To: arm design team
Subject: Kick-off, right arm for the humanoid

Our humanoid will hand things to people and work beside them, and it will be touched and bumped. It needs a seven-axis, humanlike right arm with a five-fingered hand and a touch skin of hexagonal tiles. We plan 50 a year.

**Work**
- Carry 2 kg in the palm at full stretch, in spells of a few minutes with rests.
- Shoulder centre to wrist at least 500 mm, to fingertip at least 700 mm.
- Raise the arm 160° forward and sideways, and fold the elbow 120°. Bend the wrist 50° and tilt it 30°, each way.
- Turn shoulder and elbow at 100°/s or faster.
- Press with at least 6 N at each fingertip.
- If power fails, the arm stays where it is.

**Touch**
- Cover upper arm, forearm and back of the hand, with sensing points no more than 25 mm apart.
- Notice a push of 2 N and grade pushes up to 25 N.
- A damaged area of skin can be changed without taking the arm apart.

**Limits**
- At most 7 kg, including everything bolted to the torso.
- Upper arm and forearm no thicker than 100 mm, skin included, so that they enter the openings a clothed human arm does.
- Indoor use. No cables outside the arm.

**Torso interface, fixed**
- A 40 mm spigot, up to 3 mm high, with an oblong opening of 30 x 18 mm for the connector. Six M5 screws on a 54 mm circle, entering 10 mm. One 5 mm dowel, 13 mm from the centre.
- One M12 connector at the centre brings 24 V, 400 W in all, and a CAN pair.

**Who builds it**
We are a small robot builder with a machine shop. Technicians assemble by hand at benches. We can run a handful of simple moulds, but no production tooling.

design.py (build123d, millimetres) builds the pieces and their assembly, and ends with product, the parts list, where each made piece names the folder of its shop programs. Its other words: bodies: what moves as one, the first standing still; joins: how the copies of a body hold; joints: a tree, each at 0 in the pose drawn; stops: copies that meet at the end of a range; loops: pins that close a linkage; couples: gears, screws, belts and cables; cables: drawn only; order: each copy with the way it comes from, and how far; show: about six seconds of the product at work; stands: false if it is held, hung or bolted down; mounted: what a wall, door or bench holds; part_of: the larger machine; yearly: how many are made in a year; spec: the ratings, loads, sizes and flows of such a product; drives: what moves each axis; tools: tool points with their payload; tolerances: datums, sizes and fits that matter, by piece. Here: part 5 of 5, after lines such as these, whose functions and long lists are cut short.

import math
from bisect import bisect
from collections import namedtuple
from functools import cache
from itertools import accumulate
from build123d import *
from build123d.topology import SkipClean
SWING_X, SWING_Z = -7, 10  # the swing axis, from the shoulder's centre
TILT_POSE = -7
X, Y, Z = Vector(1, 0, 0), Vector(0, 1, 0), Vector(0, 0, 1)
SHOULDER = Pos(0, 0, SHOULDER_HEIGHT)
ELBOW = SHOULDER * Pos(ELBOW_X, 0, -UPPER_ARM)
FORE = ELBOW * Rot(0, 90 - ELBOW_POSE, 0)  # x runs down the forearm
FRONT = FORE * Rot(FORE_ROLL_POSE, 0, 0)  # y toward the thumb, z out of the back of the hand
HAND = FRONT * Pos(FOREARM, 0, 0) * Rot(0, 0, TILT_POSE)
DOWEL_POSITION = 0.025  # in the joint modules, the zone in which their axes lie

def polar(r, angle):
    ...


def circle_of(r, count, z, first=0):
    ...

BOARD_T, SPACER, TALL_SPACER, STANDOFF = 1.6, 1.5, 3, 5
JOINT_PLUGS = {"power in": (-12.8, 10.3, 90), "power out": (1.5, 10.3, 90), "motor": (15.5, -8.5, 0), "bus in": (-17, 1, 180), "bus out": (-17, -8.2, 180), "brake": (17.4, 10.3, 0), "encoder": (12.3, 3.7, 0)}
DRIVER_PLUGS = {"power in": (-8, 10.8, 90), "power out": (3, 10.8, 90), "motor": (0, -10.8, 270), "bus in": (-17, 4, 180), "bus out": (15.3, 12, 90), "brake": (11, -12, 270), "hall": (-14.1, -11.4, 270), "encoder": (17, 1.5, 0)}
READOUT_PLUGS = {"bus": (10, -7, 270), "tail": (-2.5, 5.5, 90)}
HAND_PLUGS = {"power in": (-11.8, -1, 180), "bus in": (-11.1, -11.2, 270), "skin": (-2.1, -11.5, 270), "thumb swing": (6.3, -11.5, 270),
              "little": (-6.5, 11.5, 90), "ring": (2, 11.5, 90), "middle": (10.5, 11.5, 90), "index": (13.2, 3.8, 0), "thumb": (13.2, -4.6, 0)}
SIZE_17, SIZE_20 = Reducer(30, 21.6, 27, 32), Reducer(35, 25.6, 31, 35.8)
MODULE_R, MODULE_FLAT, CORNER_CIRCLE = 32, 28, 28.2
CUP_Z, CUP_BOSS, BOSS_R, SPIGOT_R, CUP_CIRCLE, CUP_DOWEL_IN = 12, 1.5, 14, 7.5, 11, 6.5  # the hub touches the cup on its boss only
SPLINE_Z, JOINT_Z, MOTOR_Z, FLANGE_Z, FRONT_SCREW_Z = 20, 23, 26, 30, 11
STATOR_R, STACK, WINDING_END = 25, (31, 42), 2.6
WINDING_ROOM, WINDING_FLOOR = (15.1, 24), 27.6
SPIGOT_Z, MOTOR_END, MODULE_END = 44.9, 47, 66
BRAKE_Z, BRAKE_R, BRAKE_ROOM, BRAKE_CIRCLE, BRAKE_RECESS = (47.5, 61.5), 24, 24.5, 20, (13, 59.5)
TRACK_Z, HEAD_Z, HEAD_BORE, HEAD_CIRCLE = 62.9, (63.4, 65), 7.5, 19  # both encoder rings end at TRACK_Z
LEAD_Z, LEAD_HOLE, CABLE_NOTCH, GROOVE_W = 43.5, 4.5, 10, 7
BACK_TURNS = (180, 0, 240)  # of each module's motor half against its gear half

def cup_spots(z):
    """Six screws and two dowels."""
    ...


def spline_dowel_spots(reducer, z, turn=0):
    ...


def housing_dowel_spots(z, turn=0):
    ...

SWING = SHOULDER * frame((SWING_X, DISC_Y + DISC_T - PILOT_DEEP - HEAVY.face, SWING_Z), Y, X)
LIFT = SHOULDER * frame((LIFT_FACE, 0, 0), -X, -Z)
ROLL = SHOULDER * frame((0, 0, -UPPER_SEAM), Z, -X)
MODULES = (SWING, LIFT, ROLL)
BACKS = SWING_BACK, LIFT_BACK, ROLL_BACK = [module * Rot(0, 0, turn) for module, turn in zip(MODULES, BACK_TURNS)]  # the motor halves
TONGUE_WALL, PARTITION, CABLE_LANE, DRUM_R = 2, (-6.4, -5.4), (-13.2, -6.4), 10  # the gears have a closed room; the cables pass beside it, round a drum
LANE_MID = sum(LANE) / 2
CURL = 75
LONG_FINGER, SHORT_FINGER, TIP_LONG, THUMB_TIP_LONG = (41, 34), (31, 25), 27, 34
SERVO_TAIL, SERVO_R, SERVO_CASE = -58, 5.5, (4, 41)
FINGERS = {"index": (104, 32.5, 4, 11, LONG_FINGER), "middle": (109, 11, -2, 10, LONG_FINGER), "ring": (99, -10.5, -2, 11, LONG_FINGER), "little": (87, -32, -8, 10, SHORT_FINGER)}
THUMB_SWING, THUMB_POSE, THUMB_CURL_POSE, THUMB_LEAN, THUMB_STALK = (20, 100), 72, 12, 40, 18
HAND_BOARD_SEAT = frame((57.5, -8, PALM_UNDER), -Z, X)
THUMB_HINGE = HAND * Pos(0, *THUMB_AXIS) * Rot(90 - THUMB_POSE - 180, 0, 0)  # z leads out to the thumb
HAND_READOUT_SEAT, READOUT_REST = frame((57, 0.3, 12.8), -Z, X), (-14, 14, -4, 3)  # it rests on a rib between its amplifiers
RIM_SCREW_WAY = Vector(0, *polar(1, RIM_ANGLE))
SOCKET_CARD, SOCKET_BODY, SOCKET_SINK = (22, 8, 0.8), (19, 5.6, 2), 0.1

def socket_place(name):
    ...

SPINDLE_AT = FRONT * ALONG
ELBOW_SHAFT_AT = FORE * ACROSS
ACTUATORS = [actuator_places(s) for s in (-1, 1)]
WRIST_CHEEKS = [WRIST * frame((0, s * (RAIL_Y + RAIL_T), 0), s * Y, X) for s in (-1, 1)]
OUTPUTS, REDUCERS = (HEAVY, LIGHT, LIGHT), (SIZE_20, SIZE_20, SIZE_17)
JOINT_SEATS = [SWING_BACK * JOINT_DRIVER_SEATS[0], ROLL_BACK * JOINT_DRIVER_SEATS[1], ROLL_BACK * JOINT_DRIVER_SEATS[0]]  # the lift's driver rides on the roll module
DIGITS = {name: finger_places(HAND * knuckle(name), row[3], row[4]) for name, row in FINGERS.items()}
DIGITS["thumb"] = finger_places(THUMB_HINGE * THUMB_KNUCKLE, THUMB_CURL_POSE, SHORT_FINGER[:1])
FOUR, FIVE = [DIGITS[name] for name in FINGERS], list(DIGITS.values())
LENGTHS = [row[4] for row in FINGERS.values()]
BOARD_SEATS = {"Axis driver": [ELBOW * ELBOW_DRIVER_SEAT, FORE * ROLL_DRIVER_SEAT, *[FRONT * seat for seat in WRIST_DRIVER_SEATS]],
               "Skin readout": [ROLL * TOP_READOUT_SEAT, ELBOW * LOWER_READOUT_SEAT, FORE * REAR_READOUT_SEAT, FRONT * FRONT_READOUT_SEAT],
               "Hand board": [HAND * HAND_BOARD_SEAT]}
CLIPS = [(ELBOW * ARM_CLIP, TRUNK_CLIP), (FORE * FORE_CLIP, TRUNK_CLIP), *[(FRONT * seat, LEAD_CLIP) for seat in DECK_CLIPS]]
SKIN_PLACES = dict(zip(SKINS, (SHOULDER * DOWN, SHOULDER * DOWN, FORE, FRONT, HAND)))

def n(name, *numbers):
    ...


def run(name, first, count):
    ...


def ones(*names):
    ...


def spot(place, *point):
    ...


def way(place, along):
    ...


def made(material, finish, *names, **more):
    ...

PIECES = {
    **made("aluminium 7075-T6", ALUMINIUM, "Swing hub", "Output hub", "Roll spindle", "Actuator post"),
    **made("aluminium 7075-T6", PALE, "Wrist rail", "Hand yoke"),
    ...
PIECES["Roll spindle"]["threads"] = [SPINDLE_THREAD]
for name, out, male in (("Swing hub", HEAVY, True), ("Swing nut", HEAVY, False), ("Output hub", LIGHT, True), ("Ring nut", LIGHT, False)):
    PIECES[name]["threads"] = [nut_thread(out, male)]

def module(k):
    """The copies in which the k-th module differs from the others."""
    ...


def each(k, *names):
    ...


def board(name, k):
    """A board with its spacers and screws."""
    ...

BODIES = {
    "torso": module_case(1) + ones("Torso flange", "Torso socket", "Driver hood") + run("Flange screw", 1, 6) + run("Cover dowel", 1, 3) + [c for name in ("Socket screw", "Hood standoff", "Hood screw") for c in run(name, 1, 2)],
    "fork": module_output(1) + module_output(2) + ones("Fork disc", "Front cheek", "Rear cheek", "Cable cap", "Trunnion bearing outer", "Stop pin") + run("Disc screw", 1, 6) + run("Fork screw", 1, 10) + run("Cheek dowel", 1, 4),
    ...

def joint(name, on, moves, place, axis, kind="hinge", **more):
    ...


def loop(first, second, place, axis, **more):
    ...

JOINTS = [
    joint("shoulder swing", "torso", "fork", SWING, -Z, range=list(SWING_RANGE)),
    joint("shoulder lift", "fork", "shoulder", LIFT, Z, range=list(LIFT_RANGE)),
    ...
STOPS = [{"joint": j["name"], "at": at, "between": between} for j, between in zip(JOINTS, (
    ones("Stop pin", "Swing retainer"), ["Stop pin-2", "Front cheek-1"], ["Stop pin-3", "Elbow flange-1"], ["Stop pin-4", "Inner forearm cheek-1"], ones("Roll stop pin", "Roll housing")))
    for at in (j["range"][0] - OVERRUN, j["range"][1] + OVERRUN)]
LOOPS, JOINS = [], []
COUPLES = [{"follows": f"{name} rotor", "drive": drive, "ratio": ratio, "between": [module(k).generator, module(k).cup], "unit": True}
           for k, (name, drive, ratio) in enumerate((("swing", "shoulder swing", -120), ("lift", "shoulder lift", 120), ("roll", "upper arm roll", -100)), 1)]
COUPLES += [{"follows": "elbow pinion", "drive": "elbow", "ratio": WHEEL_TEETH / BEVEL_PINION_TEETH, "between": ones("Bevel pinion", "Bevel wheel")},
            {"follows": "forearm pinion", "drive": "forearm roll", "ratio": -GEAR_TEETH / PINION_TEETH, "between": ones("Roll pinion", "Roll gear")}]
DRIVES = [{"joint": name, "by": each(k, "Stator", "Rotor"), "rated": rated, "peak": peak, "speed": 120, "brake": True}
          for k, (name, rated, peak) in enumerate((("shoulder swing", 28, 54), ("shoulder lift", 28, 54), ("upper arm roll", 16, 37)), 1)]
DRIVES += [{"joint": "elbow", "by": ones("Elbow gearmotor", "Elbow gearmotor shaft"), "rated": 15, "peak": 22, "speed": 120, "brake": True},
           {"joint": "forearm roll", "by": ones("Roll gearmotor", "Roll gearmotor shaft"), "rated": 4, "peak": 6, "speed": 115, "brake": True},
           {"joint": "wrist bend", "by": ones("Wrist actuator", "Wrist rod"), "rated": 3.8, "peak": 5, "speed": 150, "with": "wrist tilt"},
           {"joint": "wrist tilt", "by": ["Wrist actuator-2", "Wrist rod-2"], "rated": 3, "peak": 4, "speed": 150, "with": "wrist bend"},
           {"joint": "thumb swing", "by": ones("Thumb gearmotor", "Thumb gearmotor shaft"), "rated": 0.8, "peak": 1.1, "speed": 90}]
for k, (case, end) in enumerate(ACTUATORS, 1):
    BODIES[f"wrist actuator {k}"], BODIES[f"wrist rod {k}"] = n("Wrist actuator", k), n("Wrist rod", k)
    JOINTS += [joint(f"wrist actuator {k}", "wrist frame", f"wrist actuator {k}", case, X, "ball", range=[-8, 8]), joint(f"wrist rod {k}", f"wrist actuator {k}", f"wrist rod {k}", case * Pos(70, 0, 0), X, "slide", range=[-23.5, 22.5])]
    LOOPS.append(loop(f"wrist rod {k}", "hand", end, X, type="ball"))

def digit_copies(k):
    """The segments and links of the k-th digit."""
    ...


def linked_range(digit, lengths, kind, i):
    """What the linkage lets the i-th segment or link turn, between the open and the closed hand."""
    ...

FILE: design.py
for k, (name, digit) in enumerate(DIGITS.items(), 1):
    (segments, links), lengths = digit_copies(k), [*LENGTHS, SHORT_FINGER[:1]][k - 1]
    root, base, curl = ("hand", f"Finger base-{k}", FINGERS[name][3]) if k < 5 else ("thumb base", "Thumb base-1", THUMB_CURL_POSE)
    chain = [root] + [f"{name} {part}" for part in (("first", "middle", "tip") if k < 5 else ("first", "tip"))]
    pins = [[f"Lever pin-{k}", f"Middle pin-{k}"] + [f"Second anchor pin-{k}"] * (k < 5), [f"First link pin-{k}"] + [f"Tip pin-{k}"] * (k < 5), [f"Second link pin-{k}"]]
    JOINS += [[f"{pin}-{k}", base, "press"] for pin in ("Knuckle pin", "First anchor pin", "Servo pin")]
    for i, copy in enumerate(segments):
        BODIES[chain[i + 1]] = [copy, *pins[i], f"Finger pad-{3 * k - 2 + i}"]
        JOINS += [[pin, copy, "press"] for pin in pins[i]] + [[f"Finger pad-{3 * k - 2 + i}", copy, "glue"]]
        JOINTS.append(joint(chain[i + 1] + " joint", chain[i], chain[i + 1], digit["segments"][i], Y, range=linked_range(digit, lengths, "segments", i)) if i
                      else joint(name, root, chain[1], digit["segments"][0], Y, range=[-curl, CURL - curl]))
    for i, copy in enumerate(links):
        BODIES[f"{name} link {i + 1}"] = [copy]
        JOINTS.append(joint(f"{name} link {i + 1}", chain[i], f"{name} link {i + 1}", digit["links"][i], Z, range=linked_range(digit, lengths, "links", i)))
        LOOPS.append(loop(f"{name} link {i + 1}", chain[i + 2], digit["driven"][i] * Pos(0, (-LANE_MID, LANE_MID)[i], 0), Y))
    BODIES[f"{name} servo"], BODIES[f"{name} rod"] = n("Finger servo", k), n("Servo rod", k)
    JOINTS += [joint(f"{name} servo", root, f"{name} servo", digit["tail"], Y, range=[-3, 3]), joint(f"{name} rod", f"{name} servo", f"{name} rod", digit["tail"] * Pos(36, 0, 0), X, "slide", range=[-2, 8])]
    LOOPS.append(loop(f"{name} rod", chain[1], digit["lever"], Y))
    # 8 N at the pad when open; as the finger closes the servo's current holds it to 12 N
    DRIVES.append({"joint": name, "by": [f"Finger servo-{k}", f"Servo rod-{k}"], "rated": 1, "peak": 1.25, "speed": 90})

for k in (1, 2, 3):
    JOINS += [[*each(k, a, b), how] for a, b, how in (
        ("Output encoder ring", "Cable tube", "glue"), ("Motor encoder ring", "Rotor shaft", "glue"), ("Cable guide", "Encoder head", "press"), ("Shaft seal", "Rotor shaft", "press"), ("Rotor", "Rotor shaft", "glue"))]
    JOINS += [[pin, module(k).hub, "press"] for pin in n("Hub dowel", k) + run("Cup dowel", 2 * k - 1, 2)] + [[pin, module(k).retainer, "press"] for pin in module(k).stop]
    JOINS += [[f"Cable tube-{k}", module(k).hub, "glue"], *[[copy, module(k).motor_housing, "glue"] for copy in each(k, "Stator", "Winding bush")], [f"Brake housing-{k}", module(k).motor_housing, "press"]]
    JOINS += [[race_k, f"Rotor shaft-{k}", "press"] for race_k in run("Rotor bearing inner", 2 * k - 1, 2)]
    JOINS += [[pin, module(k).housing, "press"] for pin in run("Spline dowel", 2 * k - 1, 2)] + [[pin, module(k).motor_housing, "press"] for pin in run("Housing dowel", 3 * k - 2, 3)]
JOINS += [[f"Gap pad-{k}", module(on).motor_housing, "glue"] for k, on in ((1, 1), (2, 3), (3, 3))]
JOINS += [[pin, f"Brake housing-{k}", "press"] for k, first in ((1, 1), (3, 4)) for pin in run("Cover dowel", first, 3)]
JOINS += [[copy, f"{into}-1", "press"] for copies_in, into in (
    (ones("Stop pin") + run("Cheek dowel", 1, 4), "Fork disc"), (n("Stop pin", 4), "Inner side plate"), (run("Block dowel", 1, 4), "Pinion block"), (run("Pinion bearing inner", 1, 2), "Bevel pinion"),
    (run("Elbow bearing inner", 1, 2), "Elbow shaft"), (run("Yoke dowel", 1, 2), "Hand yoke"), (ones("Case dowel"), "Roll gear case"), (ones("Outboard bush"), "Roll housing"), (ones("Roll stop pin"), "Roll spindle")) for copy in copies_in]
JOINS += [[*ones(a, b), how] for a, b, how in (
    ("Hanger bush", "Roll hanger", "glue"), ("Flange bush", "Elbow flange", "glue"), ("Lead bush", "Roll housing", "glue"),
    ("Cable cap", "Front cheek", "press"), ("Trunnion bearing outer", "Rear cheek", "glue"), ("Thumb pin", "Thumb base", "press"), ("Thumb pin", "Thumb gearmotor shaft", "press"), ("Trunnion bearing inner", "Trunnion cover", "press"),
    ("Elbow encoder ring", "Elbow shaft", "glue"), ("Roll encoder ring", "Roll spindle", "glue"), ("Roll pinion", "Roll gearmotor shaft", "glue"), ("Cross bush", "Wrist cross", "press"),
    ("Thumb bush", "Thumb block", "press"), ("Elbow bearing outer", "Outer side plate", "press"))]
JOINS += [["Elbow bearing outer-2", "Inner side plate-1", "press"], ["Skin readout-5", "Back cover-1", "glue"]]  # the board sits on foam tape
JOINS += [[f"{a}-{k}", f"{b}-{k if many else 1}", "press"] for a, b, many in (("Rail bush", "Wrist rail", True), ("Roll bearing outer", "Roll housing", False)) for k in (1, 2)]

# The skin: each section's body, and the shells that it is bonded to.
# Film and sheet are cured without sulphur, for the silver's sake; the film insulates, and the sheet is loaded with carbon. A conductive adhesive joins the socket's pads to the film's.
WEARS = {"Top": ("shoulder", "top"), "Lower": ("upper arm", "lower"), "Rear": ("forearm", "rear"), "Front": ("wrist frame", "front"), "Hand": ("hand", None)}
LAYERS = ("electrode film", "sensor sheet", "tiles")
for k, (name, (body, shell)) in enumerate(WEARS.items(), 1):
    film, sheet, tiles = (f"{name} {layer}" for layer in LAYERS)
    PIECES |= made("rubber NBR", "#1c1c1e rubber", film, sheet) | made("PA12", "#dcbd12 plastic", tiles, flexible=True)
    BODIES[body] += ones(film, sheet, tiles) + n("Skin socket", k)
    JOINS += [[*ones(tiles, sheet), "glue"], [*ones(sheet, film), "glue"], [f"Skin socket-{k}", f"{film}-1", "glue"]]
    JOINS += [[*ones(film, under), "glue"] for under in ((f"Outer {shell} shell", f"Inner {shell} shell") if shell else ("Back cover",))]


# ---------------------------------------------------------------- order of assembly
def put(what, place=None, along=None, travel=60):
    step = {"put": [what] if isinstance(what, str) else what}
    return step | {"from": way(place, along), "travel": travel} if place else step


def led(what, place, *moves):
    return {"put": [what] if isinstance(what, str) else what, "path": [way(place, move) for move in moves]}


def group(name, steps, place=None, along=None, travel=100):
    return [{"group": name, "steps": steps}, put("@" + name, place, along, travel)]


def board_steps(name, k):
    return [put(part, BOARD_SEATS[name][k - 1], Z, 15) for part in (board(name, k)[i] for i in (1, 0, 2))]


def clip_steps(k):
    return [put(copy, CLIPS[k - 1][0], Z, 15) for copy in (f"Trunk clip-{k}" if k < 3 else f"Lead clip-{k - 2}", f"Clip screw-{k}")]

def module_steps(k):
    """Gear half and motor half are each built on the bench, with every fit in view."""
    m, at = module(k), MODULES[k - 1]
    front, back = (lambda what: put(what, at, -Z, 90)), (lambda what: put(what, at, Z, 90))
    hub = [put(m.hub), back(run("Cup dowel", 2 * k - 1, 2)), back(f"Cable tube-{k}"), front([m.inner, m.outer]), *group(f"nut {k}", [put(m.nut), back(m.seal)], at, -Z), front(f"Hub dowel-{k}")]
    rotor = [put(f"Rotor shaft-{k}"), back(f"Rotor-{k}"), front(pair("Rotor bearing", 2 * k - 1)), back(pair("Rotor bearing", 2 * k)), front(f"Shaft seal-{k}")]
    brake = [put(f"Brake housing-{k}"), *[back(run("Cover dowel", 1 + 3 * (k // 3), 3))] * (k != 2), back(each(k, "Brake", "Brake hub")), front(run("Brake screw", 3 * k - 2, 3))]
    motor = [put(m.motor_housing), put(f"Winding bush-{k}", BACKS[k - 1], X, 10), back(f"Stator-{k}"), *group(f"rotor {k}", rotor, at, Z), front(m.generator), front(f"Generator circlip-{k}"), back(f"Bearing shim-{k}"),
             back(run("Housing dowel", 3 * k - 2, 3)), *group(f"brake {k}", brake, at, Z)]
    return [put(m.housing), back(run("Spline dowel", 2 * k - 1, 2)), *group(f"hub {k}", hub, at, -Z), back(m.cup), back(run("Cup screw", 6 * k - 5, 6)), back(m.spline),
            *group(f"motor {k}", motor, at, Z), (front if k == 3 else back)(m.screws), front(m.retainer), front(m.retainer_screws), *map(front, m.stop),
            *map(back, each(k, "Motor ring shim", "Motor encoder ring", "Output ring shim", "Output encoder ring")),
            *group(f"encoder {k}", [put(f"Encoder head-{k}"), back(f"Cable guide-{k}")], at, Z), back(run("Encoder screw", 3 * k - 2, 3))]


def driver_steps(k):
    """The drivers sit outside their modules, so that every plug is in reach after the modules are shut."""
    fixings = run("Driver screw", 2 * k - 3, 2) if k > 1 else run("Hood standoff", 1, 2)
    return [put(what, JOINT_SEATS[k - 1], Z, 20) for what in (f"Gap pad-{k}", run("Driver spacer", 2 * k - 1, 2), f"Joint driver-{k}", fixings)]


def digit_steps(k):
    """A finger is pinned together from its tip inward."""
    (segments, links), digit = digit_copies(k), FIVE[k - 1]
    pin = lambda *names: put([f"{a}-{k}" for a in names], digit["base"], Y, 25)
    steps = [put(segments[-1])]
    for i in reversed(range(len(links))):
        steps += [put(links[i], digit["links"][i], -X, 20), pin(("First link pin", "Second link pin")[i]), put(segments[i], digit["segments"][i], -X),
                  pin("Tip pin") if i else pin("Middle pin", *["Second anchor pin"] * (k < 5))]
    steps += [put([f"Finger servo-{k}", f"Servo rod-{k}"], digit["lever"], -X, 20), pin("Lever pin"), led(f"Finger base-{k}" if k < 5 else "Thumb base-1", digit["base"], -4 * X, -30 * Z),
              pin("Knuckle pin", "First anchor pin", "Servo pin")]
    return steps + [put(f"Finger pad-{3 * k - 2 + i}", place, -Z, 8) for i, place in enumerate(digit["segments"])]


def halves(name, place):
    return [put(f"Outer {name} shell-1", place, -Y), put(f"Inner {name} shell-1", place, Y)]


def pair(name, k):
    return [f"{name} inner-{k}", f"{name} outer-{k}"]


# The cores are threaded with loose crimp contacts before a cover goes on, and get their plugs afterwards.
SHOULDER_STEPS = [
    *module_steps(2), put("Trunnion cover-1", LIFT, Z), put(run("Cover screw", 1, 6), LIFT, Z),
    *group("roll module", [*module_steps(3), put("Roll hanger-1", ROLL, Z), put("Hanger bush-1", ROLL, Z), put(run("Cover screw", 7, 6), ROLL, Z), *board_steps("Skin readout", 1), *driver_steps(2), *driver_steps(3)], SHOULDER, -Z),
    put(run("Leg screw", 1, 3), SHOULDER, X), *halves("top", SHOULDER), put(n("Closing screw", 1, 2) + ones("Upper shell screw"), SHOULDER, -Y), put("Closing screw-3", SHOULDER, Y),
    *group("front cheek", [put("Front cheek-1"), put("Cable cap-1", SHOULDER, X)], SHOULDER, X), put(run("Fork screw", 1, 6), SHOULDER, X)]
ELBOW_STEPS = [
    put("Inner side plate-1"), put(pair("Elbow bearing", 2), ELBOW, -Y), put("Stop pin-4", ELBOW, Y),
    *group("elbow shaft", [put("Elbow shaft-1"), put("Elbow key-1", ELBOW_SHAFT_AT, X), put("Bevel wheel-1", ELBOW, -Y), put("Wheel circlip-1", ELBOW, -Y)], ELBOW, -Y),
    *group("elbow drive", [put("Pinion block-1"), put(n("Block dowel", 1, 2), ELBOW, -Y), put(n("Block dowel", 3, 4), ELBOW, Y), *group("pinion", [put("Bevel pinion-1"), put(pair("Pinion bearing", 1), ELBOW, Z)], ELBOW, -Z),
                           put(pair("Pinion bearing", 2), ELBOW, Z), put("Pinion circlip-1", ELBOW, Z), put(ones("Elbow gearmotor", "Elbow gearmotor shaft"), ELBOW, Z), put(run("Gearmotor screw", 1, 4), ELBOW, Z, 120)], ELBOW, -Y),
    put(n("Plate screw", 7, 8), ELBOW, Y), put("Tongue cover-1", ELBOW, -Y, 80), put("Tongue screw-1", ELBOW, X), put("Elbow encoder ring-1", ELBOW, -Y),
    *group("outer plate", [put("Outer side plate-1"), put(pair("Elbow bearing", 1), ELBOW, Y), put("Elbow encoder head-1", ELBOW, Y), put(run("Elbow head screw", 1, 2), ELBOW, -Y)], ELBOW, -Y),
    put(n("Plate screw", 3, 4), ELBOW, -Y), *board_steps("Axis driver", 1), *board_steps("Skin readout", 2), *clip_steps(1)]
SPINDLE_STEPS = [
    put("Roll spindle-1"), put(run("Wrist rail", 1, 1), FRONT, X), put("Rail bush-1", FRONT, Y, 15),
    *group("cross", [put("Wrist cross-1"), put("Cross bush-1", FRONT, Z)], FRONT, Y),
    *group("rail", [put("Wrist rail-2"), put("Rail bush-2", FRONT, -Y)], FRONT, Y), put("Actuator post-1", FRONT, -Z), put(run("Foot screw", 1, 4) + run("Post screw", 1, 3), FRONT, -X),
    put("Roll stop pin-1", FRONT, -X), put("Roll encoder ring-1", FRONT, -X),
    *group("deck", [put("Wrist deck-1"), *board_steps("Skin readout", 4), *board_steps("Axis driver", 3), *board_steps("Axis driver", 4), *clip_steps(3), *clip_steps(4)], FRONT, Z), put(run("Deck screw", 1, 4), FRONT, Z),
    *group("roll housing", [put("Roll housing-1"), put(ones("Lead bush", "Outboard bush"), FORE, -X), put(pair("Roll bearing", 1), FORE, -X), put("Roll spacer-1", FORE, X), put(pair("Roll bearing", 2), FORE, X),
                            put("Roll encoder head-1", FORE, X), put(run("Roll head screw", 1, 2), FORE, -X)], FORE, -X),
    led("Spindle key-1", SPINDLE_AT, 3 * X, -30 * Z), put("Roll gear-1", FORE, -X), put("Locknut-1", FORE, -X),
    *group("roll drive", [put("Roll gear case-1"), put("Case dowel-1", FORE, X), put(ones("Roll gearmotor", "Roll gearmotor shaft"), FORE, -X), put(run("Roll motor screw", 1, 3), FORE, X), put("Roll pinion-1", FORE, X)], FORE, -X),
    put(run("Roll housing screw", 1, 4), FORE, -X)]
HAND_STEPS = [
    put("Palm plate-1"), *group("yoke", [put("Hand yoke-1"), put(run("Yoke dowel", 1, 2), HAND, Z)], HAND, -Z), put(run("Yoke screw", 1, 3), HAND, Z), *board_steps("Hand board", 1),
    *group("thumb", [put("Thumb block-2"), put(ones("Thumb gearmotor", "Thumb gearmotor shaft"), HAND, X), put(n("Thumb screw", 5, 6), HAND, -X), *group("thumb finger", digit_steps(5), HAND, -X), put("Thumb pin-1", THUMB_HINGE, Y, 20),
                     *group("thumb bearing", [put("Thumb block-1"), put("Thumb bush-1", HAND, -X)], HAND, -X)], HAND, -Z), put(run("Thumb screw", 1, 4), HAND, Z),
    *[step for k, name in enumerate(FINGERS, 1) for step in (*group(name + " finger", digit_steps(k), HAND, Z), put(run("Base screw", 2 * k - 1, 2), HAND, Z))]]
ORDER = [
    *group("swing module", [*module_steps(1), put("Torso flange-1", SWING, Z), put(run("Flange screw", 1, 6), SWING, Z), *driver_steps(1)]),
    *group("disc", [put("Fork disc-1"), put("Stop pin-1", SWING, Z), put(n("Cheek dowel", 1, 2), SWING, X), put(n("Cheek dowel", 3, 4), SWING, -X)], SWING, -Z), put(run("Disc screw", 1, 6), SWING, -Z),
    *group("shoulder", SHOULDER_STEPS, SHOULDER, X, 120), put(run("Fork screw", 7, 2), SHOULDER, X),
    *group("rear cheek", [put("Rear cheek-1"), put(pair("Trunnion bearing", 1), SHOULDER, -X)], SHOULDER, -X), put(run("Fork screw", 9, 2), SHOULDER, -X),
    put("Torso socket-1", SWING, Z), put(run("Socket screw", 1, 2), SWING, Z), put("Driver hood-1", JOINT_SEATS[0], Z), put(run("Hood screw", 1, 2), JOINT_SEATS[0], Z),
    put("Elbow flange-1", ROLL, -Z), put("Flange bush-1", ROLL, -Z), put(run("Elbow flange screw", 1, 6), ROLL, -Z),
    *group("elbow", ELBOW_STEPS, ELBOW, -Z), put(n("Plate screw", 1, 2), ELBOW, -Y), put(n("Plate screw", 5, 6), ELBOW, Y),
    put(run("Hub key", 1, 2), ELBOW_SHAFT_AT, X, 10), *halves("lower", ELBOW), put(n("Upper shell screw", 2, 3), ELBOW, -Y), put(n("Upper shell screw", 4, 5), ELBOW, Y),
    *[step for k, (name, side, carried) in enumerate((("Outer", -1, ("Axis driver", 2)), ("Inner", 1, ("Skin readout", 3))), 1) for step in (
        *group(name + " cheek", [put(name + " forearm cheek-1"), put(f"Elbow hub-{k}", FORE, side * Y), put(run("Hub screw", 4 * k - 3, 4), FORE, side * Y), *board_steps(*carried), *clip_steps(2) * (side < 0)], FORE, side * Y),
        put(f"Hub washer-{k}", FORE, side * Y), put(f"Shaft screw-{k}", FORE, side * Y))],
    *group("forearm roll", SPINDLE_STEPS, FORE, X), put(run("Case screw", 1, 3), FORE, -Y), put(run("Case screw", 4, 3), FORE, Y),
    *group("hand", HAND_STEPS, HAND, X), put("Wrist pin-1", HAND, Z),
    *[step for k, side in ((1, -1), (2, 1)) for step in (led(each(k, "Wrist actuator", "Wrist rod", "Ball stud", "Rear ball"), FRONT, 5 * side * Y.rotate(Axis.Z, TILT_POSE), 20 * side * Y - 45 * Z), put(f"Eye screw-{k}", FRONT, side * Y))],
    *[put(what, cheek, Z, 20) for k, cheek in enumerate(WRIST_CHEEKS, 1) for what in (f"Wrist cheek-{k}", run("Wrist cheek screw", 2 * k - 1, 2))],
    *halves("front", FRONT), put(run("Forearm shell screw", 5, 2), FRONT, -Y), put(run("Forearm shell screw", 7, 2), FRONT, Y), put("Rim screw-1", FRONT, RIM_SCREW_WAY),
    *halves("rear", FORE), put(run("Forearm shell screw", 1, 2), FORE, -Y), put(run("Forearm shell screw", 3, 2), FORE, Y),
    led("Palm cover-1", HAND, -2 * Z, 22 * X - 17 * Z, -90 * Y), led("Heel cover-1", HAND, -2 * Z, -11 * X - 13 * Z, -20 * X - 40 * Z), put(run("Palm cover screw", 1, 4), HAND, -Z),
    *group("back cover", [put("Back cover-1"), put("Skin readout-5", HAND, -Z)], HAND, Z), put(run("Back cover screw", 1, 5), HAND, Z),
    # Film, socket, sheet and tiles are joined on the bench; the socket is plugged in outside its window, and the slit sleeve sprung round the arm as one
    *[put(f"Skin socket-{k}", place * socket_place(name), Z, 15) for k, (name, place) in enumerate(SKIN_PLACES.items(), 1)],
    *[{"put": [f"{name} {layer}-1"], "in_place": "opened"} if shell else put(f"{name} {layer}-1", HAND, Z) for name, (_, shell) in WEARS.items() for layer in LAYERS],
]


# ---------------------------------------------------------------- cables
def via(body, place, *points):
    return [[body, spot(place, *p)] for p in points]


def cable(d, colour, *legs):
    return {"d": d, "finish": colour + " rubber", "through": [point for leg in legs for point in leg]}


def bundle(d, colours, *legs):
    """Thin leads that are laid up round one path."""
    route = [point for leg in legs for point in leg]
    points, aside, axes = [Vector(p) for _, p in route], X + Y + Z, []
    for before, after in zip([points[0], *points], [*points[1:], points[-1]]):
        ahead = (after - before).normalized()
        aside = (aside - ahead * aside.dot(ahead)).normalized()
        axes.append((aside, ahead.cross(aside)))
    lay = circle_of(d / 2 / math.sin(math.pi / len(colours)), len(colours), 0)
    return [cable(d, c, [[body, spot(Pos(p + a * u + b * v))] for (body, _), p, (u, v) in zip(route, points, axes)]) for c, (a, b, _) in zip(colours, lay)]


def twin(colour, *legs):
    """Out and back, each with a data core."""
    return bundle(TWIN, (colour, "black"), *legs)


def plug(plugs, name, face, side=0):
    """Where a lead leaves its plug, on a board with its face at this height."""
    x, y, mouth = plugs[name]
    flat = name.startswith(("power", "motor", "tail"))
    (u, v), reach = polar(1, mouth), 4 * flat
    return x + reach * u - side * v, y + reach * v + side * u, face + (1.1 if flat else 2)


def at_joint(k, name, side=0, *before):
    """A plug of the k-th joint driver, after these points over its seat."""
    return via(("torso", "shoulder", "shoulder")[k], JOINT_SEATS[k], *before, plug(JOINT_PLUGS, name, TALL_SPACER + BOARD_T, side))


def under_hood(*points):
    return via("torso", SWING_BACK, *[(*polar(r, angle), z) for r, angle, z in points])


def at_driver(k, name, side=0):
    return via(CARRIERS[k], BOARD_SEATS["Axis driver"][k], plug(DRIVER_PLUGS, name, SPACER + BOARD_T, side))


def at_readout(k, name):
    seat, face = (HAND * HAND_READOUT_SEAT, BOARD_T) if k == 4 else (BOARD_SEATS["Skin readout"][k], SPACER + BOARD_T)
    return via(("shoulder", *CARRIERS[:3], "hand")[k], seat, plug(READOUT_PLUGS, name, face))


def at_clip(k, across=0):
    seat, (_, high, lift) = CLIPS[k]
    return via(CARRIERS[k], seat, *[(across, y, lift + high / 2) for y in (-2.5, 2.5)])


def at_hand(name):
    return via("hand", HAND * HAND_BOARD_SEAT, plug(HAND_PLUGS, name, SPACER + BOARD_T))


def trunk(colour, s):
    """One of the three cores that lie side by side from the torso to the wrist, s off their middle."""
    bus = colour == "blue"
    first, second, side = ("bus in", "bus out", 0) if bus else ("power in", "power out", 2 * s + 2)
    by = lambda power, signal: signal if bus else power
    into_tube = [(28, s, 67.2), (4, s, 67.2), (-0.6, s, 65.4), (-2.6, s, 61), (-2, s, 50)]
    # Behind the elbow's gearmotor the cores hang in a loop: about 210 mm lie between the two clips, and the full fold needs 181.
    service_loop = [(-18.5, -13, 77 + s), (-24, -5, 78 + s), (-27, 2.5 + s / 2, 75.5 + s), (-28.5, 6.5 + s, 68 + s / 3), (-29.5, 4 + s, 58 - s / 3), (-29.5, s - 5, 43 - s / 3)]
    down_to = lambda k, name: at_joint(k, name, 2 * side, *by([(JOINT_PLUGS[name][0] - 2 * side, 20, 6)], [(-12, 19, 8.3), (-14 - 2 * (name == first), 7, 8.2)]))
    return [cable(TRUNK, colour, *legs) for legs in (
        (via("torso", SWING_BACK, *[(x, s, 69.5) for x in (5.8, 20, 28, 33)]), under_hood((39 + s, -13, 70.5), (38 + s, -35, 73), (38 + s / 2, -58, 73.5)), down_to(0, first)),
        (down_to(0, second)[::-1], under_hood(*[(40.5, -55, 70.5)] * bus, (37.5 + s, -36, 70), (38.5 + s, -13, 68)), via("torso", SWING_BACK, (33, s, 67.2), *into_tube), via("fork", SWING, (0, -s, 5), (-0.5, -s, -12)),
         via("fork", SHOULDER, (-4, 44, SWING_Z + s), (4, 42.5, 8 + s), (19, 42.5, 2.5 + s), (26.5, 40.5, 0.5 + s), (29.8, 33, s), (29.9, 20, s), (29.9, 7, s), (28.7, 2, s), (24, -0.5, s), (15, 0, s)),
         via("shoulder", LIFT, (-2, s, 52), (-2.4, s, 64), (0, s, 70), (6, s, 71.3), (14, s, 67.8), (22, s, 67.1), (27, s, 65.4), (32, s, 64.2)),
         via("shoulder", SHOULDER, (-33, 1 - s, -37.5), (-29.8, 5 - s, -43), (-31, 10 - s, -50)), down_to(1, first)),
        (down_to(1, second)[::-1], via("shoulder", SHOULDER, (-32, -2 - s, -52), (-26, -9, -48.5 + s), (-15, -21, -47.5 + s), (0, -28, -47.5 + s), (20, -28, -47.5 + s), (31, -22, -50 + s)), down_to(2, first)),
        (down_to(2, second)[::-1], via("shoulder", SHOULDER, (33, -8, -53.5 + s), (31, -18, -54 + s), (22, -25, -54 + s), (4, -25, -53.5 + s), (-2.5, -18, -51 + s), (-3, -7, -50 + s)),
         via("shoulder", ROLL, (3 + s, 0.5, 74), (2.6, s, 67), (1, s, 62), (0, s, 52)), via("upper arm", ROLL, (0, s, 5), (0, s, -6)),
         via("upper arm", ELBOW, (6, -s, 160), (12, -1 - s, 156.6), (22, -5 - s, 155.5), (28.5, -13, 151 + s), (30, -22, 143 + s), (27, -29, 138 + s + 7 * bus), *by([], [(16, -31, 148.5)])), at_driver(0, first, side)),
        (at_driver(0, second, -side), via("upper arm", ELBOW, *by([(24 - s, -30, 119), (24 - s, -29.5, 110)], [(17, -31, 104)]), (18.5 - s, -28.2, 101)),
         at_clip(0, s), via("upper arm", ELBOW, (16 - 0.9 * s, -28, 86 + s / 2), (9 - s / 2, -27.3, 79.5 + 0.9 * s), (-s / 5, -24, 76 + s), (-10, -19.5, 75.5 + s), *service_loop, (-27, s + LANE_Y, 26), (-17, s + LANE_Y, 1)),
         via("forearm", FORE, (-3, s + LANE_Y, -13), (10, s + LANE_Y, -13.5), (22.5, s + LANE_Y, -13.3), (28, 0.7 * s - 14.5, 0.7 * s - 14), (31, -22, s - 15.5)), at_clip(1, -s)[::-1],
         via("forearm", FORE, *by([(44.5 + s / 2, -24, s - 20), (47 + s, -23, s / 2 - 27), (55, s - 21, -29.5)], [(45, -23, -13.3)])), at_driver(1, first, side)),
        (at_driver(1, second, -side), via("forearm", FORE, *by([(71 + side, -20, -28.5), (71 + side, -14, -26.5), (72 + s, -13.5, -16)], [(80, -16, -17)]), (76, s - 9, -6), (83, s - 2, -0.5), (92, s, 0)),
         via("wrist frame", FRONT, (132, s, -0.5), (138.5, s, 3), (140.5, s + 1, 12), *by([(145, s + 8, 18), (152 - s, 18 - s, 17.5)], [(143, 3.5, 16.5)])), at_driver(2, first, side)),
        (at_driver(2, second, -side), via("wrist frame", FRONT, *by([(175, 18.8 - s, 15.2), (195, 18.3 - s, 15.2)], [(186, 8, 17.5)])), at_driver(3, first, side)))]


def through_palm(y):
    return via("hand", HAND, (40, y, 1), (36.5, y, -6), (36, y, -13), (40, y, -18))


# Supply, as the arm asks it of the torso; the brief names only 24 V and a CAN pair, so the separate feeds and the clamp are still to be settled.
# The stop button opens both the motor rail and the brake rail in the torso, which also holds the braking clamp:
#   motor rail 24 V from a 400 W supply, red and black, fused at 12.5 A in the torso, at 6.3 A on each axis driver and at 2 A on the hand board
#   brake rail 24 V, fused at 1.5 A, in the blue bus cable; nothing else feeds the brakes, and without it each driver's bridge is held off
#   logic rail 24 V, fused at 1 A, and the CAN pair, in the same cable; each board makes its own 3.3 V 0.5 A
#   servo rail 12 V 2 A, made from the motor rail on the hand board
# The trunk is looped through the plugs of joint drivers 1 to 3 and axis drivers 1 to 4, and ends at the hand board.
#   joint drivers: motor (three phase leads, 4.6 A rated and 8.8 A at the peak, from a bridge that senses up to 16 A), brake (twin lead), thermistor and dual encoder (a lead each) of their module
#   axis drivers 1 and 2: motor with thermistor, Hall sensors, brake and ring encoder of elbow and forearm roll, a lead each
#   axis drivers 3 and 4: motor with thermistor, Hall sensors and position sensor of a wrist actuator, a lead each
#   hand board: five finger servos and the thumb's gearmotor, a twin lead each
#   skin readouts 1 to 5: a branch of the bus each, and a 30-way ribbon to the socket on which their film's tracks end
# On each board the motor rail, the bus, the motor, the 3.3 V sensors and the 12 V servos have plugs of different series or ways.
# A released brake is held at half its voltage, a held pose is left to the brakes, and the drivers cut back as their motors, or the joint drivers' bridges, warm up.
# Before a driver cuts back below what the load needs, it stops its joint and closes the brake; the elbow's also stops and reopens the joint when the current shows a catch.
# A bus branch is spliced in behind its plug and has four cores, and a power core is shared by two contacts of a joint driver; each is drawn to one point
# Cable ties beside the plugs of joint drivers and hand board, and the fold of slack in each ribbon, are left off
TRUNK, SLEEVED, LEAD, TWIN, RIBBON = 2, 3, 1.1, 0.8, 0.3
CARRIERS = ("upper arm", "forearm", "wrist frame", "wrist frame")
LANE_Y = sum(CABLE_LANE) / 2
CABLES = trunk("red", -2.1) + trunk("black", 0) + trunk("blue", 2.1) + [
    cable(SLEEVED, "#b3201c", at_driver(3, "power out"), via("wrist frame", FRONT, (216.5, 15.5, 17), (221, 8, 18.6), (226, 2, 17.3)), at_clip(2), via("wrist frame", FRONT, (246, -6.5, 12.5)),
          via("hand", HAND, (-2, -9, 12.5), (14, -10, 10), (23, -10, 7), (28, -4, 1), (31.5, 0, -8), (34.5, -1.5, -15.7)), at_hand("power in")),
    cable(SLEEVED, "#1f4a9e", at_driver(3, "bus out"), at_clip(3)[::-1], via("wrist frame", FRONT, (246, 9.5, 12.5)),
          via("hand", HAND, (-2, 9, 12.5), (14, 11, 10), (23, 12, 7), (28, 7, 1), (31.5, 3, -8), (36.5, 3.3, -15.7)), at_hand("bus in"))]
for k, body in enumerate(("torso", "shoulder", "shoulder")):
    # The lift's leads run down to its driver on the roll module; the others reach theirs round one corner of the housing.
    down = lambda y, end: via(body, SHOULDER, (-27, y / 2, -42), (-32, y, -52), (-36.3, y, -64), (-36, y - 2, end))
    winding = lambda y: via(body, BACKS[k], *[(r, y, LEAD_Z + y / 2) for r in (WINDING_ROOM[1] - 0.5, MODULE_FLAT, MODULE_FLAT + 3)])
    notch = lambda r, y, z: via(body, BACKS[k], (r, y, z), (25, y, 63), (29, y, 62.8), (33, y - 2, 62.8))
    to = lambda name, near, far: (via(body, SHOULDER, (-18, 0, -36)) * (name == "motor") + down(*far) if k == 1 else []) + at_joint(k, name, 0, *near[k == 1:])
    CABLES += bundle(LEAD, ["yellow"] * 3, winding(-0.4), to("motor", [(28.5, -6.5, -4), (24.5, -7.5, 5.2)], (-9, -76)))
    CABLES += twin("grey", notch(22.5, 3.9, BRAKE_Z[1] + 0.3), to("brake", [(26, 12.5, 0), (21.5, 11, 7.5)], (-12, -66)))
    CABLES += [cable(TWIN, "white", winding(1.1), to("brake", [(27, 2, -1), (21.5, 8.5, 7.3)], (-10.5, -66))),
               cable(LEAD, "grey", notch(HEAD_CIRCLE + 2.1, -4.2, sum(HEAD_Z) / 2), to("encoder", [(25, 9, 1), (20.5, 4, 7.5)], (-11, -71)))]
for k, (name, d, colour) in enumerate((("hall", LEAD, "grey"), ("motor", TRUNK, "yellow"), ("brake", LEAD, "grey"))):
    CABLES += [cable(d, colour, via("upper arm", ELBOW, (*polar(16, 190 + 8 * k), 149), (-24, -9, 146 - 2 * k), (-28.3, -21, 140 - 7 * k), (-26.7, -26.8, 139.5 - 9 * k), (-21.5, -29.5, 139 - 11 * k)), at_driver(0, name)),
               cable(d, colour, via("forearm", FORE, *[[(49, -8, -7.8), (50, -14, -2)], [(56, -8, -7.8), (57, -15, 5), (64, -21.5, 12.5)], [(40, -5, -9.6), (44, -8, -2), (60, -14, 1), (73, -19, 4)]][k]), at_driver(1, name))]
for k, (name, d, colour) in enumerate((("hall", LEAD, "grey"), ("motor", TRUNK, "yellow"), ("encoder", LEAD, "grey"))):
    x, over = 166 + 2 * k, lambda board: [(board - 6, -17, 17.5), (board + 9, -8, 17.8)] * (k == 2)
    CABLES += [cable(d, colour, via("wrist actuator 1", ACTUATORS[0][0], (13 + 2 * k, -9, 3)), via("wrist frame", FRONT, (x, -24.5, -2), (x, -25, 9), (x - 2 - 7 * (k != 1), -21.5, 15.3), *over(165)), at_driver(2, name)),
               cable(d, colour, via("wrist actuator 2", ACTUATORS[1][0], (37 + 2 * k, -6.7, 6.7)),
                     via("wrist frame", FRONT, (x + 27, -2, -1), (x + 33, -15, -0.5), (x + 36, -22.5, 0), (x + 36, -24.3, 7), (x + 39 - 8 * (k != 1), -21.5, 14), *over(209)), at_driver(3, name))]
for k, (name, digit) in enumerate(DIGITS.items()):
    start, end = via(f"{name} servo", digit["tail"], (8, 0, SERVO_R)), at_hand(name)
    near = via("hand", HAND * HAND_BOARD_SEAT, (HAND_PLUGS[name][0] - 5, 0.8 * HAND_PLUGS[name][1], 6.2))
    if name == "thumb":
        way_in = via("thumb base", digit["tail"], (5, 3, 10), (2, 9.5, 7)) + via("thumb base", THUMB_HINGE, (37, 9.5, 12)) + via("hand", HAND, (38, 9.5, -20), (42, 4, -18.6))
    else:
        x, y = FINGERS[name][0] + SERVO_TAIL, FINGERS[name][1]
        way_in = via("hand", HAND, (x + 4 + 5 * (k == 3), 0.7 * y, 8.2), (43, 0.25 * y + 1, 7.4)) + through_palm(4 - 1.5 * k)
    CABLES += twin("red", start, way_in, near, end)
CABLES += [
    *twin("red", via("hand", HAND, (82, 12.8, -18.3), (78, 8, -18), (68, 4.5, -18)), at_hand("thumb swing")),
    cable(LEAD, "grey", via("upper arm", ELBOW, (-7.5, -16, -16), (-14, -15.5, -12), (-21, -15, 5), (-24.5, -15, 25), (-24.5, -15, 46), (-20, -16, 57), (-11, -20, 64), (-7, -27.5, 82), (-3, -30, 101)), at_driver(0, "encoder")),
    cable(LEAD, "grey", via("forearm", FORE, (120, -6.5, 26), (118, -9.8, 26), (114, -10.5, 26), (109, -10.5, 26), (98, -10.5, 25.5), (87, -11, 22), (83, -15, 8), (84, -19, -4)), at_driver(1, "encoder")),
    *twin("blue", at_joint(1, "bus out", 0, (-2, 30, 1), (-6, 22, 6), (-11, 8, 8.5))[::-1], via("shoulder", SHOULDER, (-20, 3, -46.5)), at_readout(0, "bus")),
    *twin("blue", at_driver(0, "bus in"), via("upper arm", ELBOW, (18, -31, 148), (28, -26, 151), (31, 0, 153), (29, 24, 144), (20, 31, 135)), at_readout(1, "bus")),
    *twin("blue", at_driver(1, "bus out"), via("forearm", FORE, (81, -15, -12), (78, 0, -6), (77, 14, -9)), at_readout(2, "bus")),
    *twin("blue", at_driver(2, "bus in"), via("wrist frame", FRONT, (143, 6, 16), (140.5, 6, 11), (143, 5, 5), (151, 0, 2)), at_readout(3, "bus")),
    *twin("blue", at_hand("skin"), through_palm(2)[::-1], via("hand", HAND, (47, 2, 7.3), (60, 4, 8.5)), at_readout(4, "bus"))]
RIBBON_WAYS = {"top": (SHOULDER, (-33, -15, -52.8), (-34.5, -20, -50), (-31, -27, -47)), "lower": (ELBOW, (-2.5, 30.4, 111), (-5, 32, 110), (-9, 33, 113)),
               "rear": (FORE, (64, 22.6, 11), (64, 25.5, 17.5), (64, 32, 18.3)), "front": (FRONT, (171, 15, 4), (172, 16.5, 0.5), (173, 22, 0.5), (174, 26.5, 1.5)), "hand": (HAND, (54.5, -15, 10), (54.5, -22.5, 10), (54.5, -23.5, 12))}
for k, (name, (place, *points)) in enumerate(RIBBON_WAYS.items()):
    body, deep = WEARS[name.title()][0], -SOCKET_CARD[2] - SOCKET_BODY[2] / 2
    CABLES += [cable(RIBBON, "#b87a2a", at_readout(k, "tail"), via(body, place, *points), via(body, SKIN_PLACES[name] * socket_place(name), (0, -4.2, deep - 0.2), (0, -SOCKET_BODY[1] / 2, deep)))]


def dowelled(face, register, spots):
    """A piece seats on this face and in this register, each a radius and a height; its dowel holes are placed closely from them."""
    datums = [[r, 0, z] for r, z in (face, register)]
    return {"datums": datums, "features": [{"at": at, "position": DOWEL_POSITION} for at in (datums[1], *[spot(Pos(p)) for p in spots])]}


TOLERANCES = {
    **{name: dowelled((BOSS_R - 1, CUP_Z), (SPIGOT_R - 0.01, CUP_Z + 0.5), cup_spots(CUP_Z - 1)[1]) for name in ("Swing hub", "Output hub")},
    **{name: dowelled((size.spline - 1, SPLINE_Z), (size.spline, SPLINE_Z + 1), spline_dowel_spots(size, SPLINE_Z - 1)) for name, size in zip(("Swing housing", "Lift housing", "Gear housing"), REDUCERS)},
    **{name: dowelled((MODULE_FLAT - 1, MOTOR_END), (STATOR_R, MOTOR_END - 1), housing_dowel_spots(MOTOR_END - 1) + spline_dowel_spots(size, MOTOR_Z + 1, turn))
       for name, size, turn in (("Motor housing", SIZE_20, 0), ("Small motor housing", SIZE_17, -BACK_TURNS[2]))},
    "Brake housing": dowelled((MODULE_FLAT - 1, MOTOR_END), (STATOR_R + 0.01, MOTOR_END - 1), housing_dowel_spots(MOTOR_END + 1)),
    "together": [["Palm plate", "Hand yoke"]]}

GRASP = {"index": 20, "middle": 24, "ring": 28, "little": 32, "thumb": 6, "thumb swing": 8}
product = {
    "name": "Humanoid arm with hexagonal touch skin",
    "yearly": 50,
    "pieces": PIECES,
    "bodies": BODIES,
    "joins": JOINS,
    "joints": JOINTS,
    "stops": STOPS,
    "loops": LOOPS,
    "couples": COUPLES,
    "drives": DRIVES,
    "tools": [{"on": "Palm plate-1", "at": spot(HAND, 80, 0, -40), "payload_kg": 2}],
    "cables": CABLES,
    "tolerances": TOLERANCES,
    "order": ORDER,
    "stands": False,
    "mounted": ["Torso flange-1"],
    "part_of": "humanoid robot",
    "spec": {"grams": 5200, "volts": 24, "watts": 400, "mates": [["Torso flange-1", "PCD 54"]]},
    "show": [
        {"move": {"shoulder swing": 50, "shoulder lift": 20, "elbow": -40, "forearm roll": 45, "wrist bend": -20, **{name: -8 for name in FINGERS}, "thumb swing": -30}, "seconds": 1.5},
        {"move": {"wrist bend": 0, **GRASP}, "seconds": 0.8},
        {"move": {"shoulder swing": 15, "shoulder lift": 45, "upper arm roll": 45, "elbow": 45, "forearm roll": 110, "wrist bend": 25, "wrist tilt": 15}, "seconds": 1.7},
        {"move": {"shoulder swing": 40, "shoulder lift": 25, "upper arm roll": -35, "elbow": -15, "forearm roll": -20, "wrist bend": 0, "wrist tilt": -10}, "seconds": 1.5},
        {"move": {j["joint"]: 0 for j in DRIVES}, "seconds": 1.3},
    ],
}
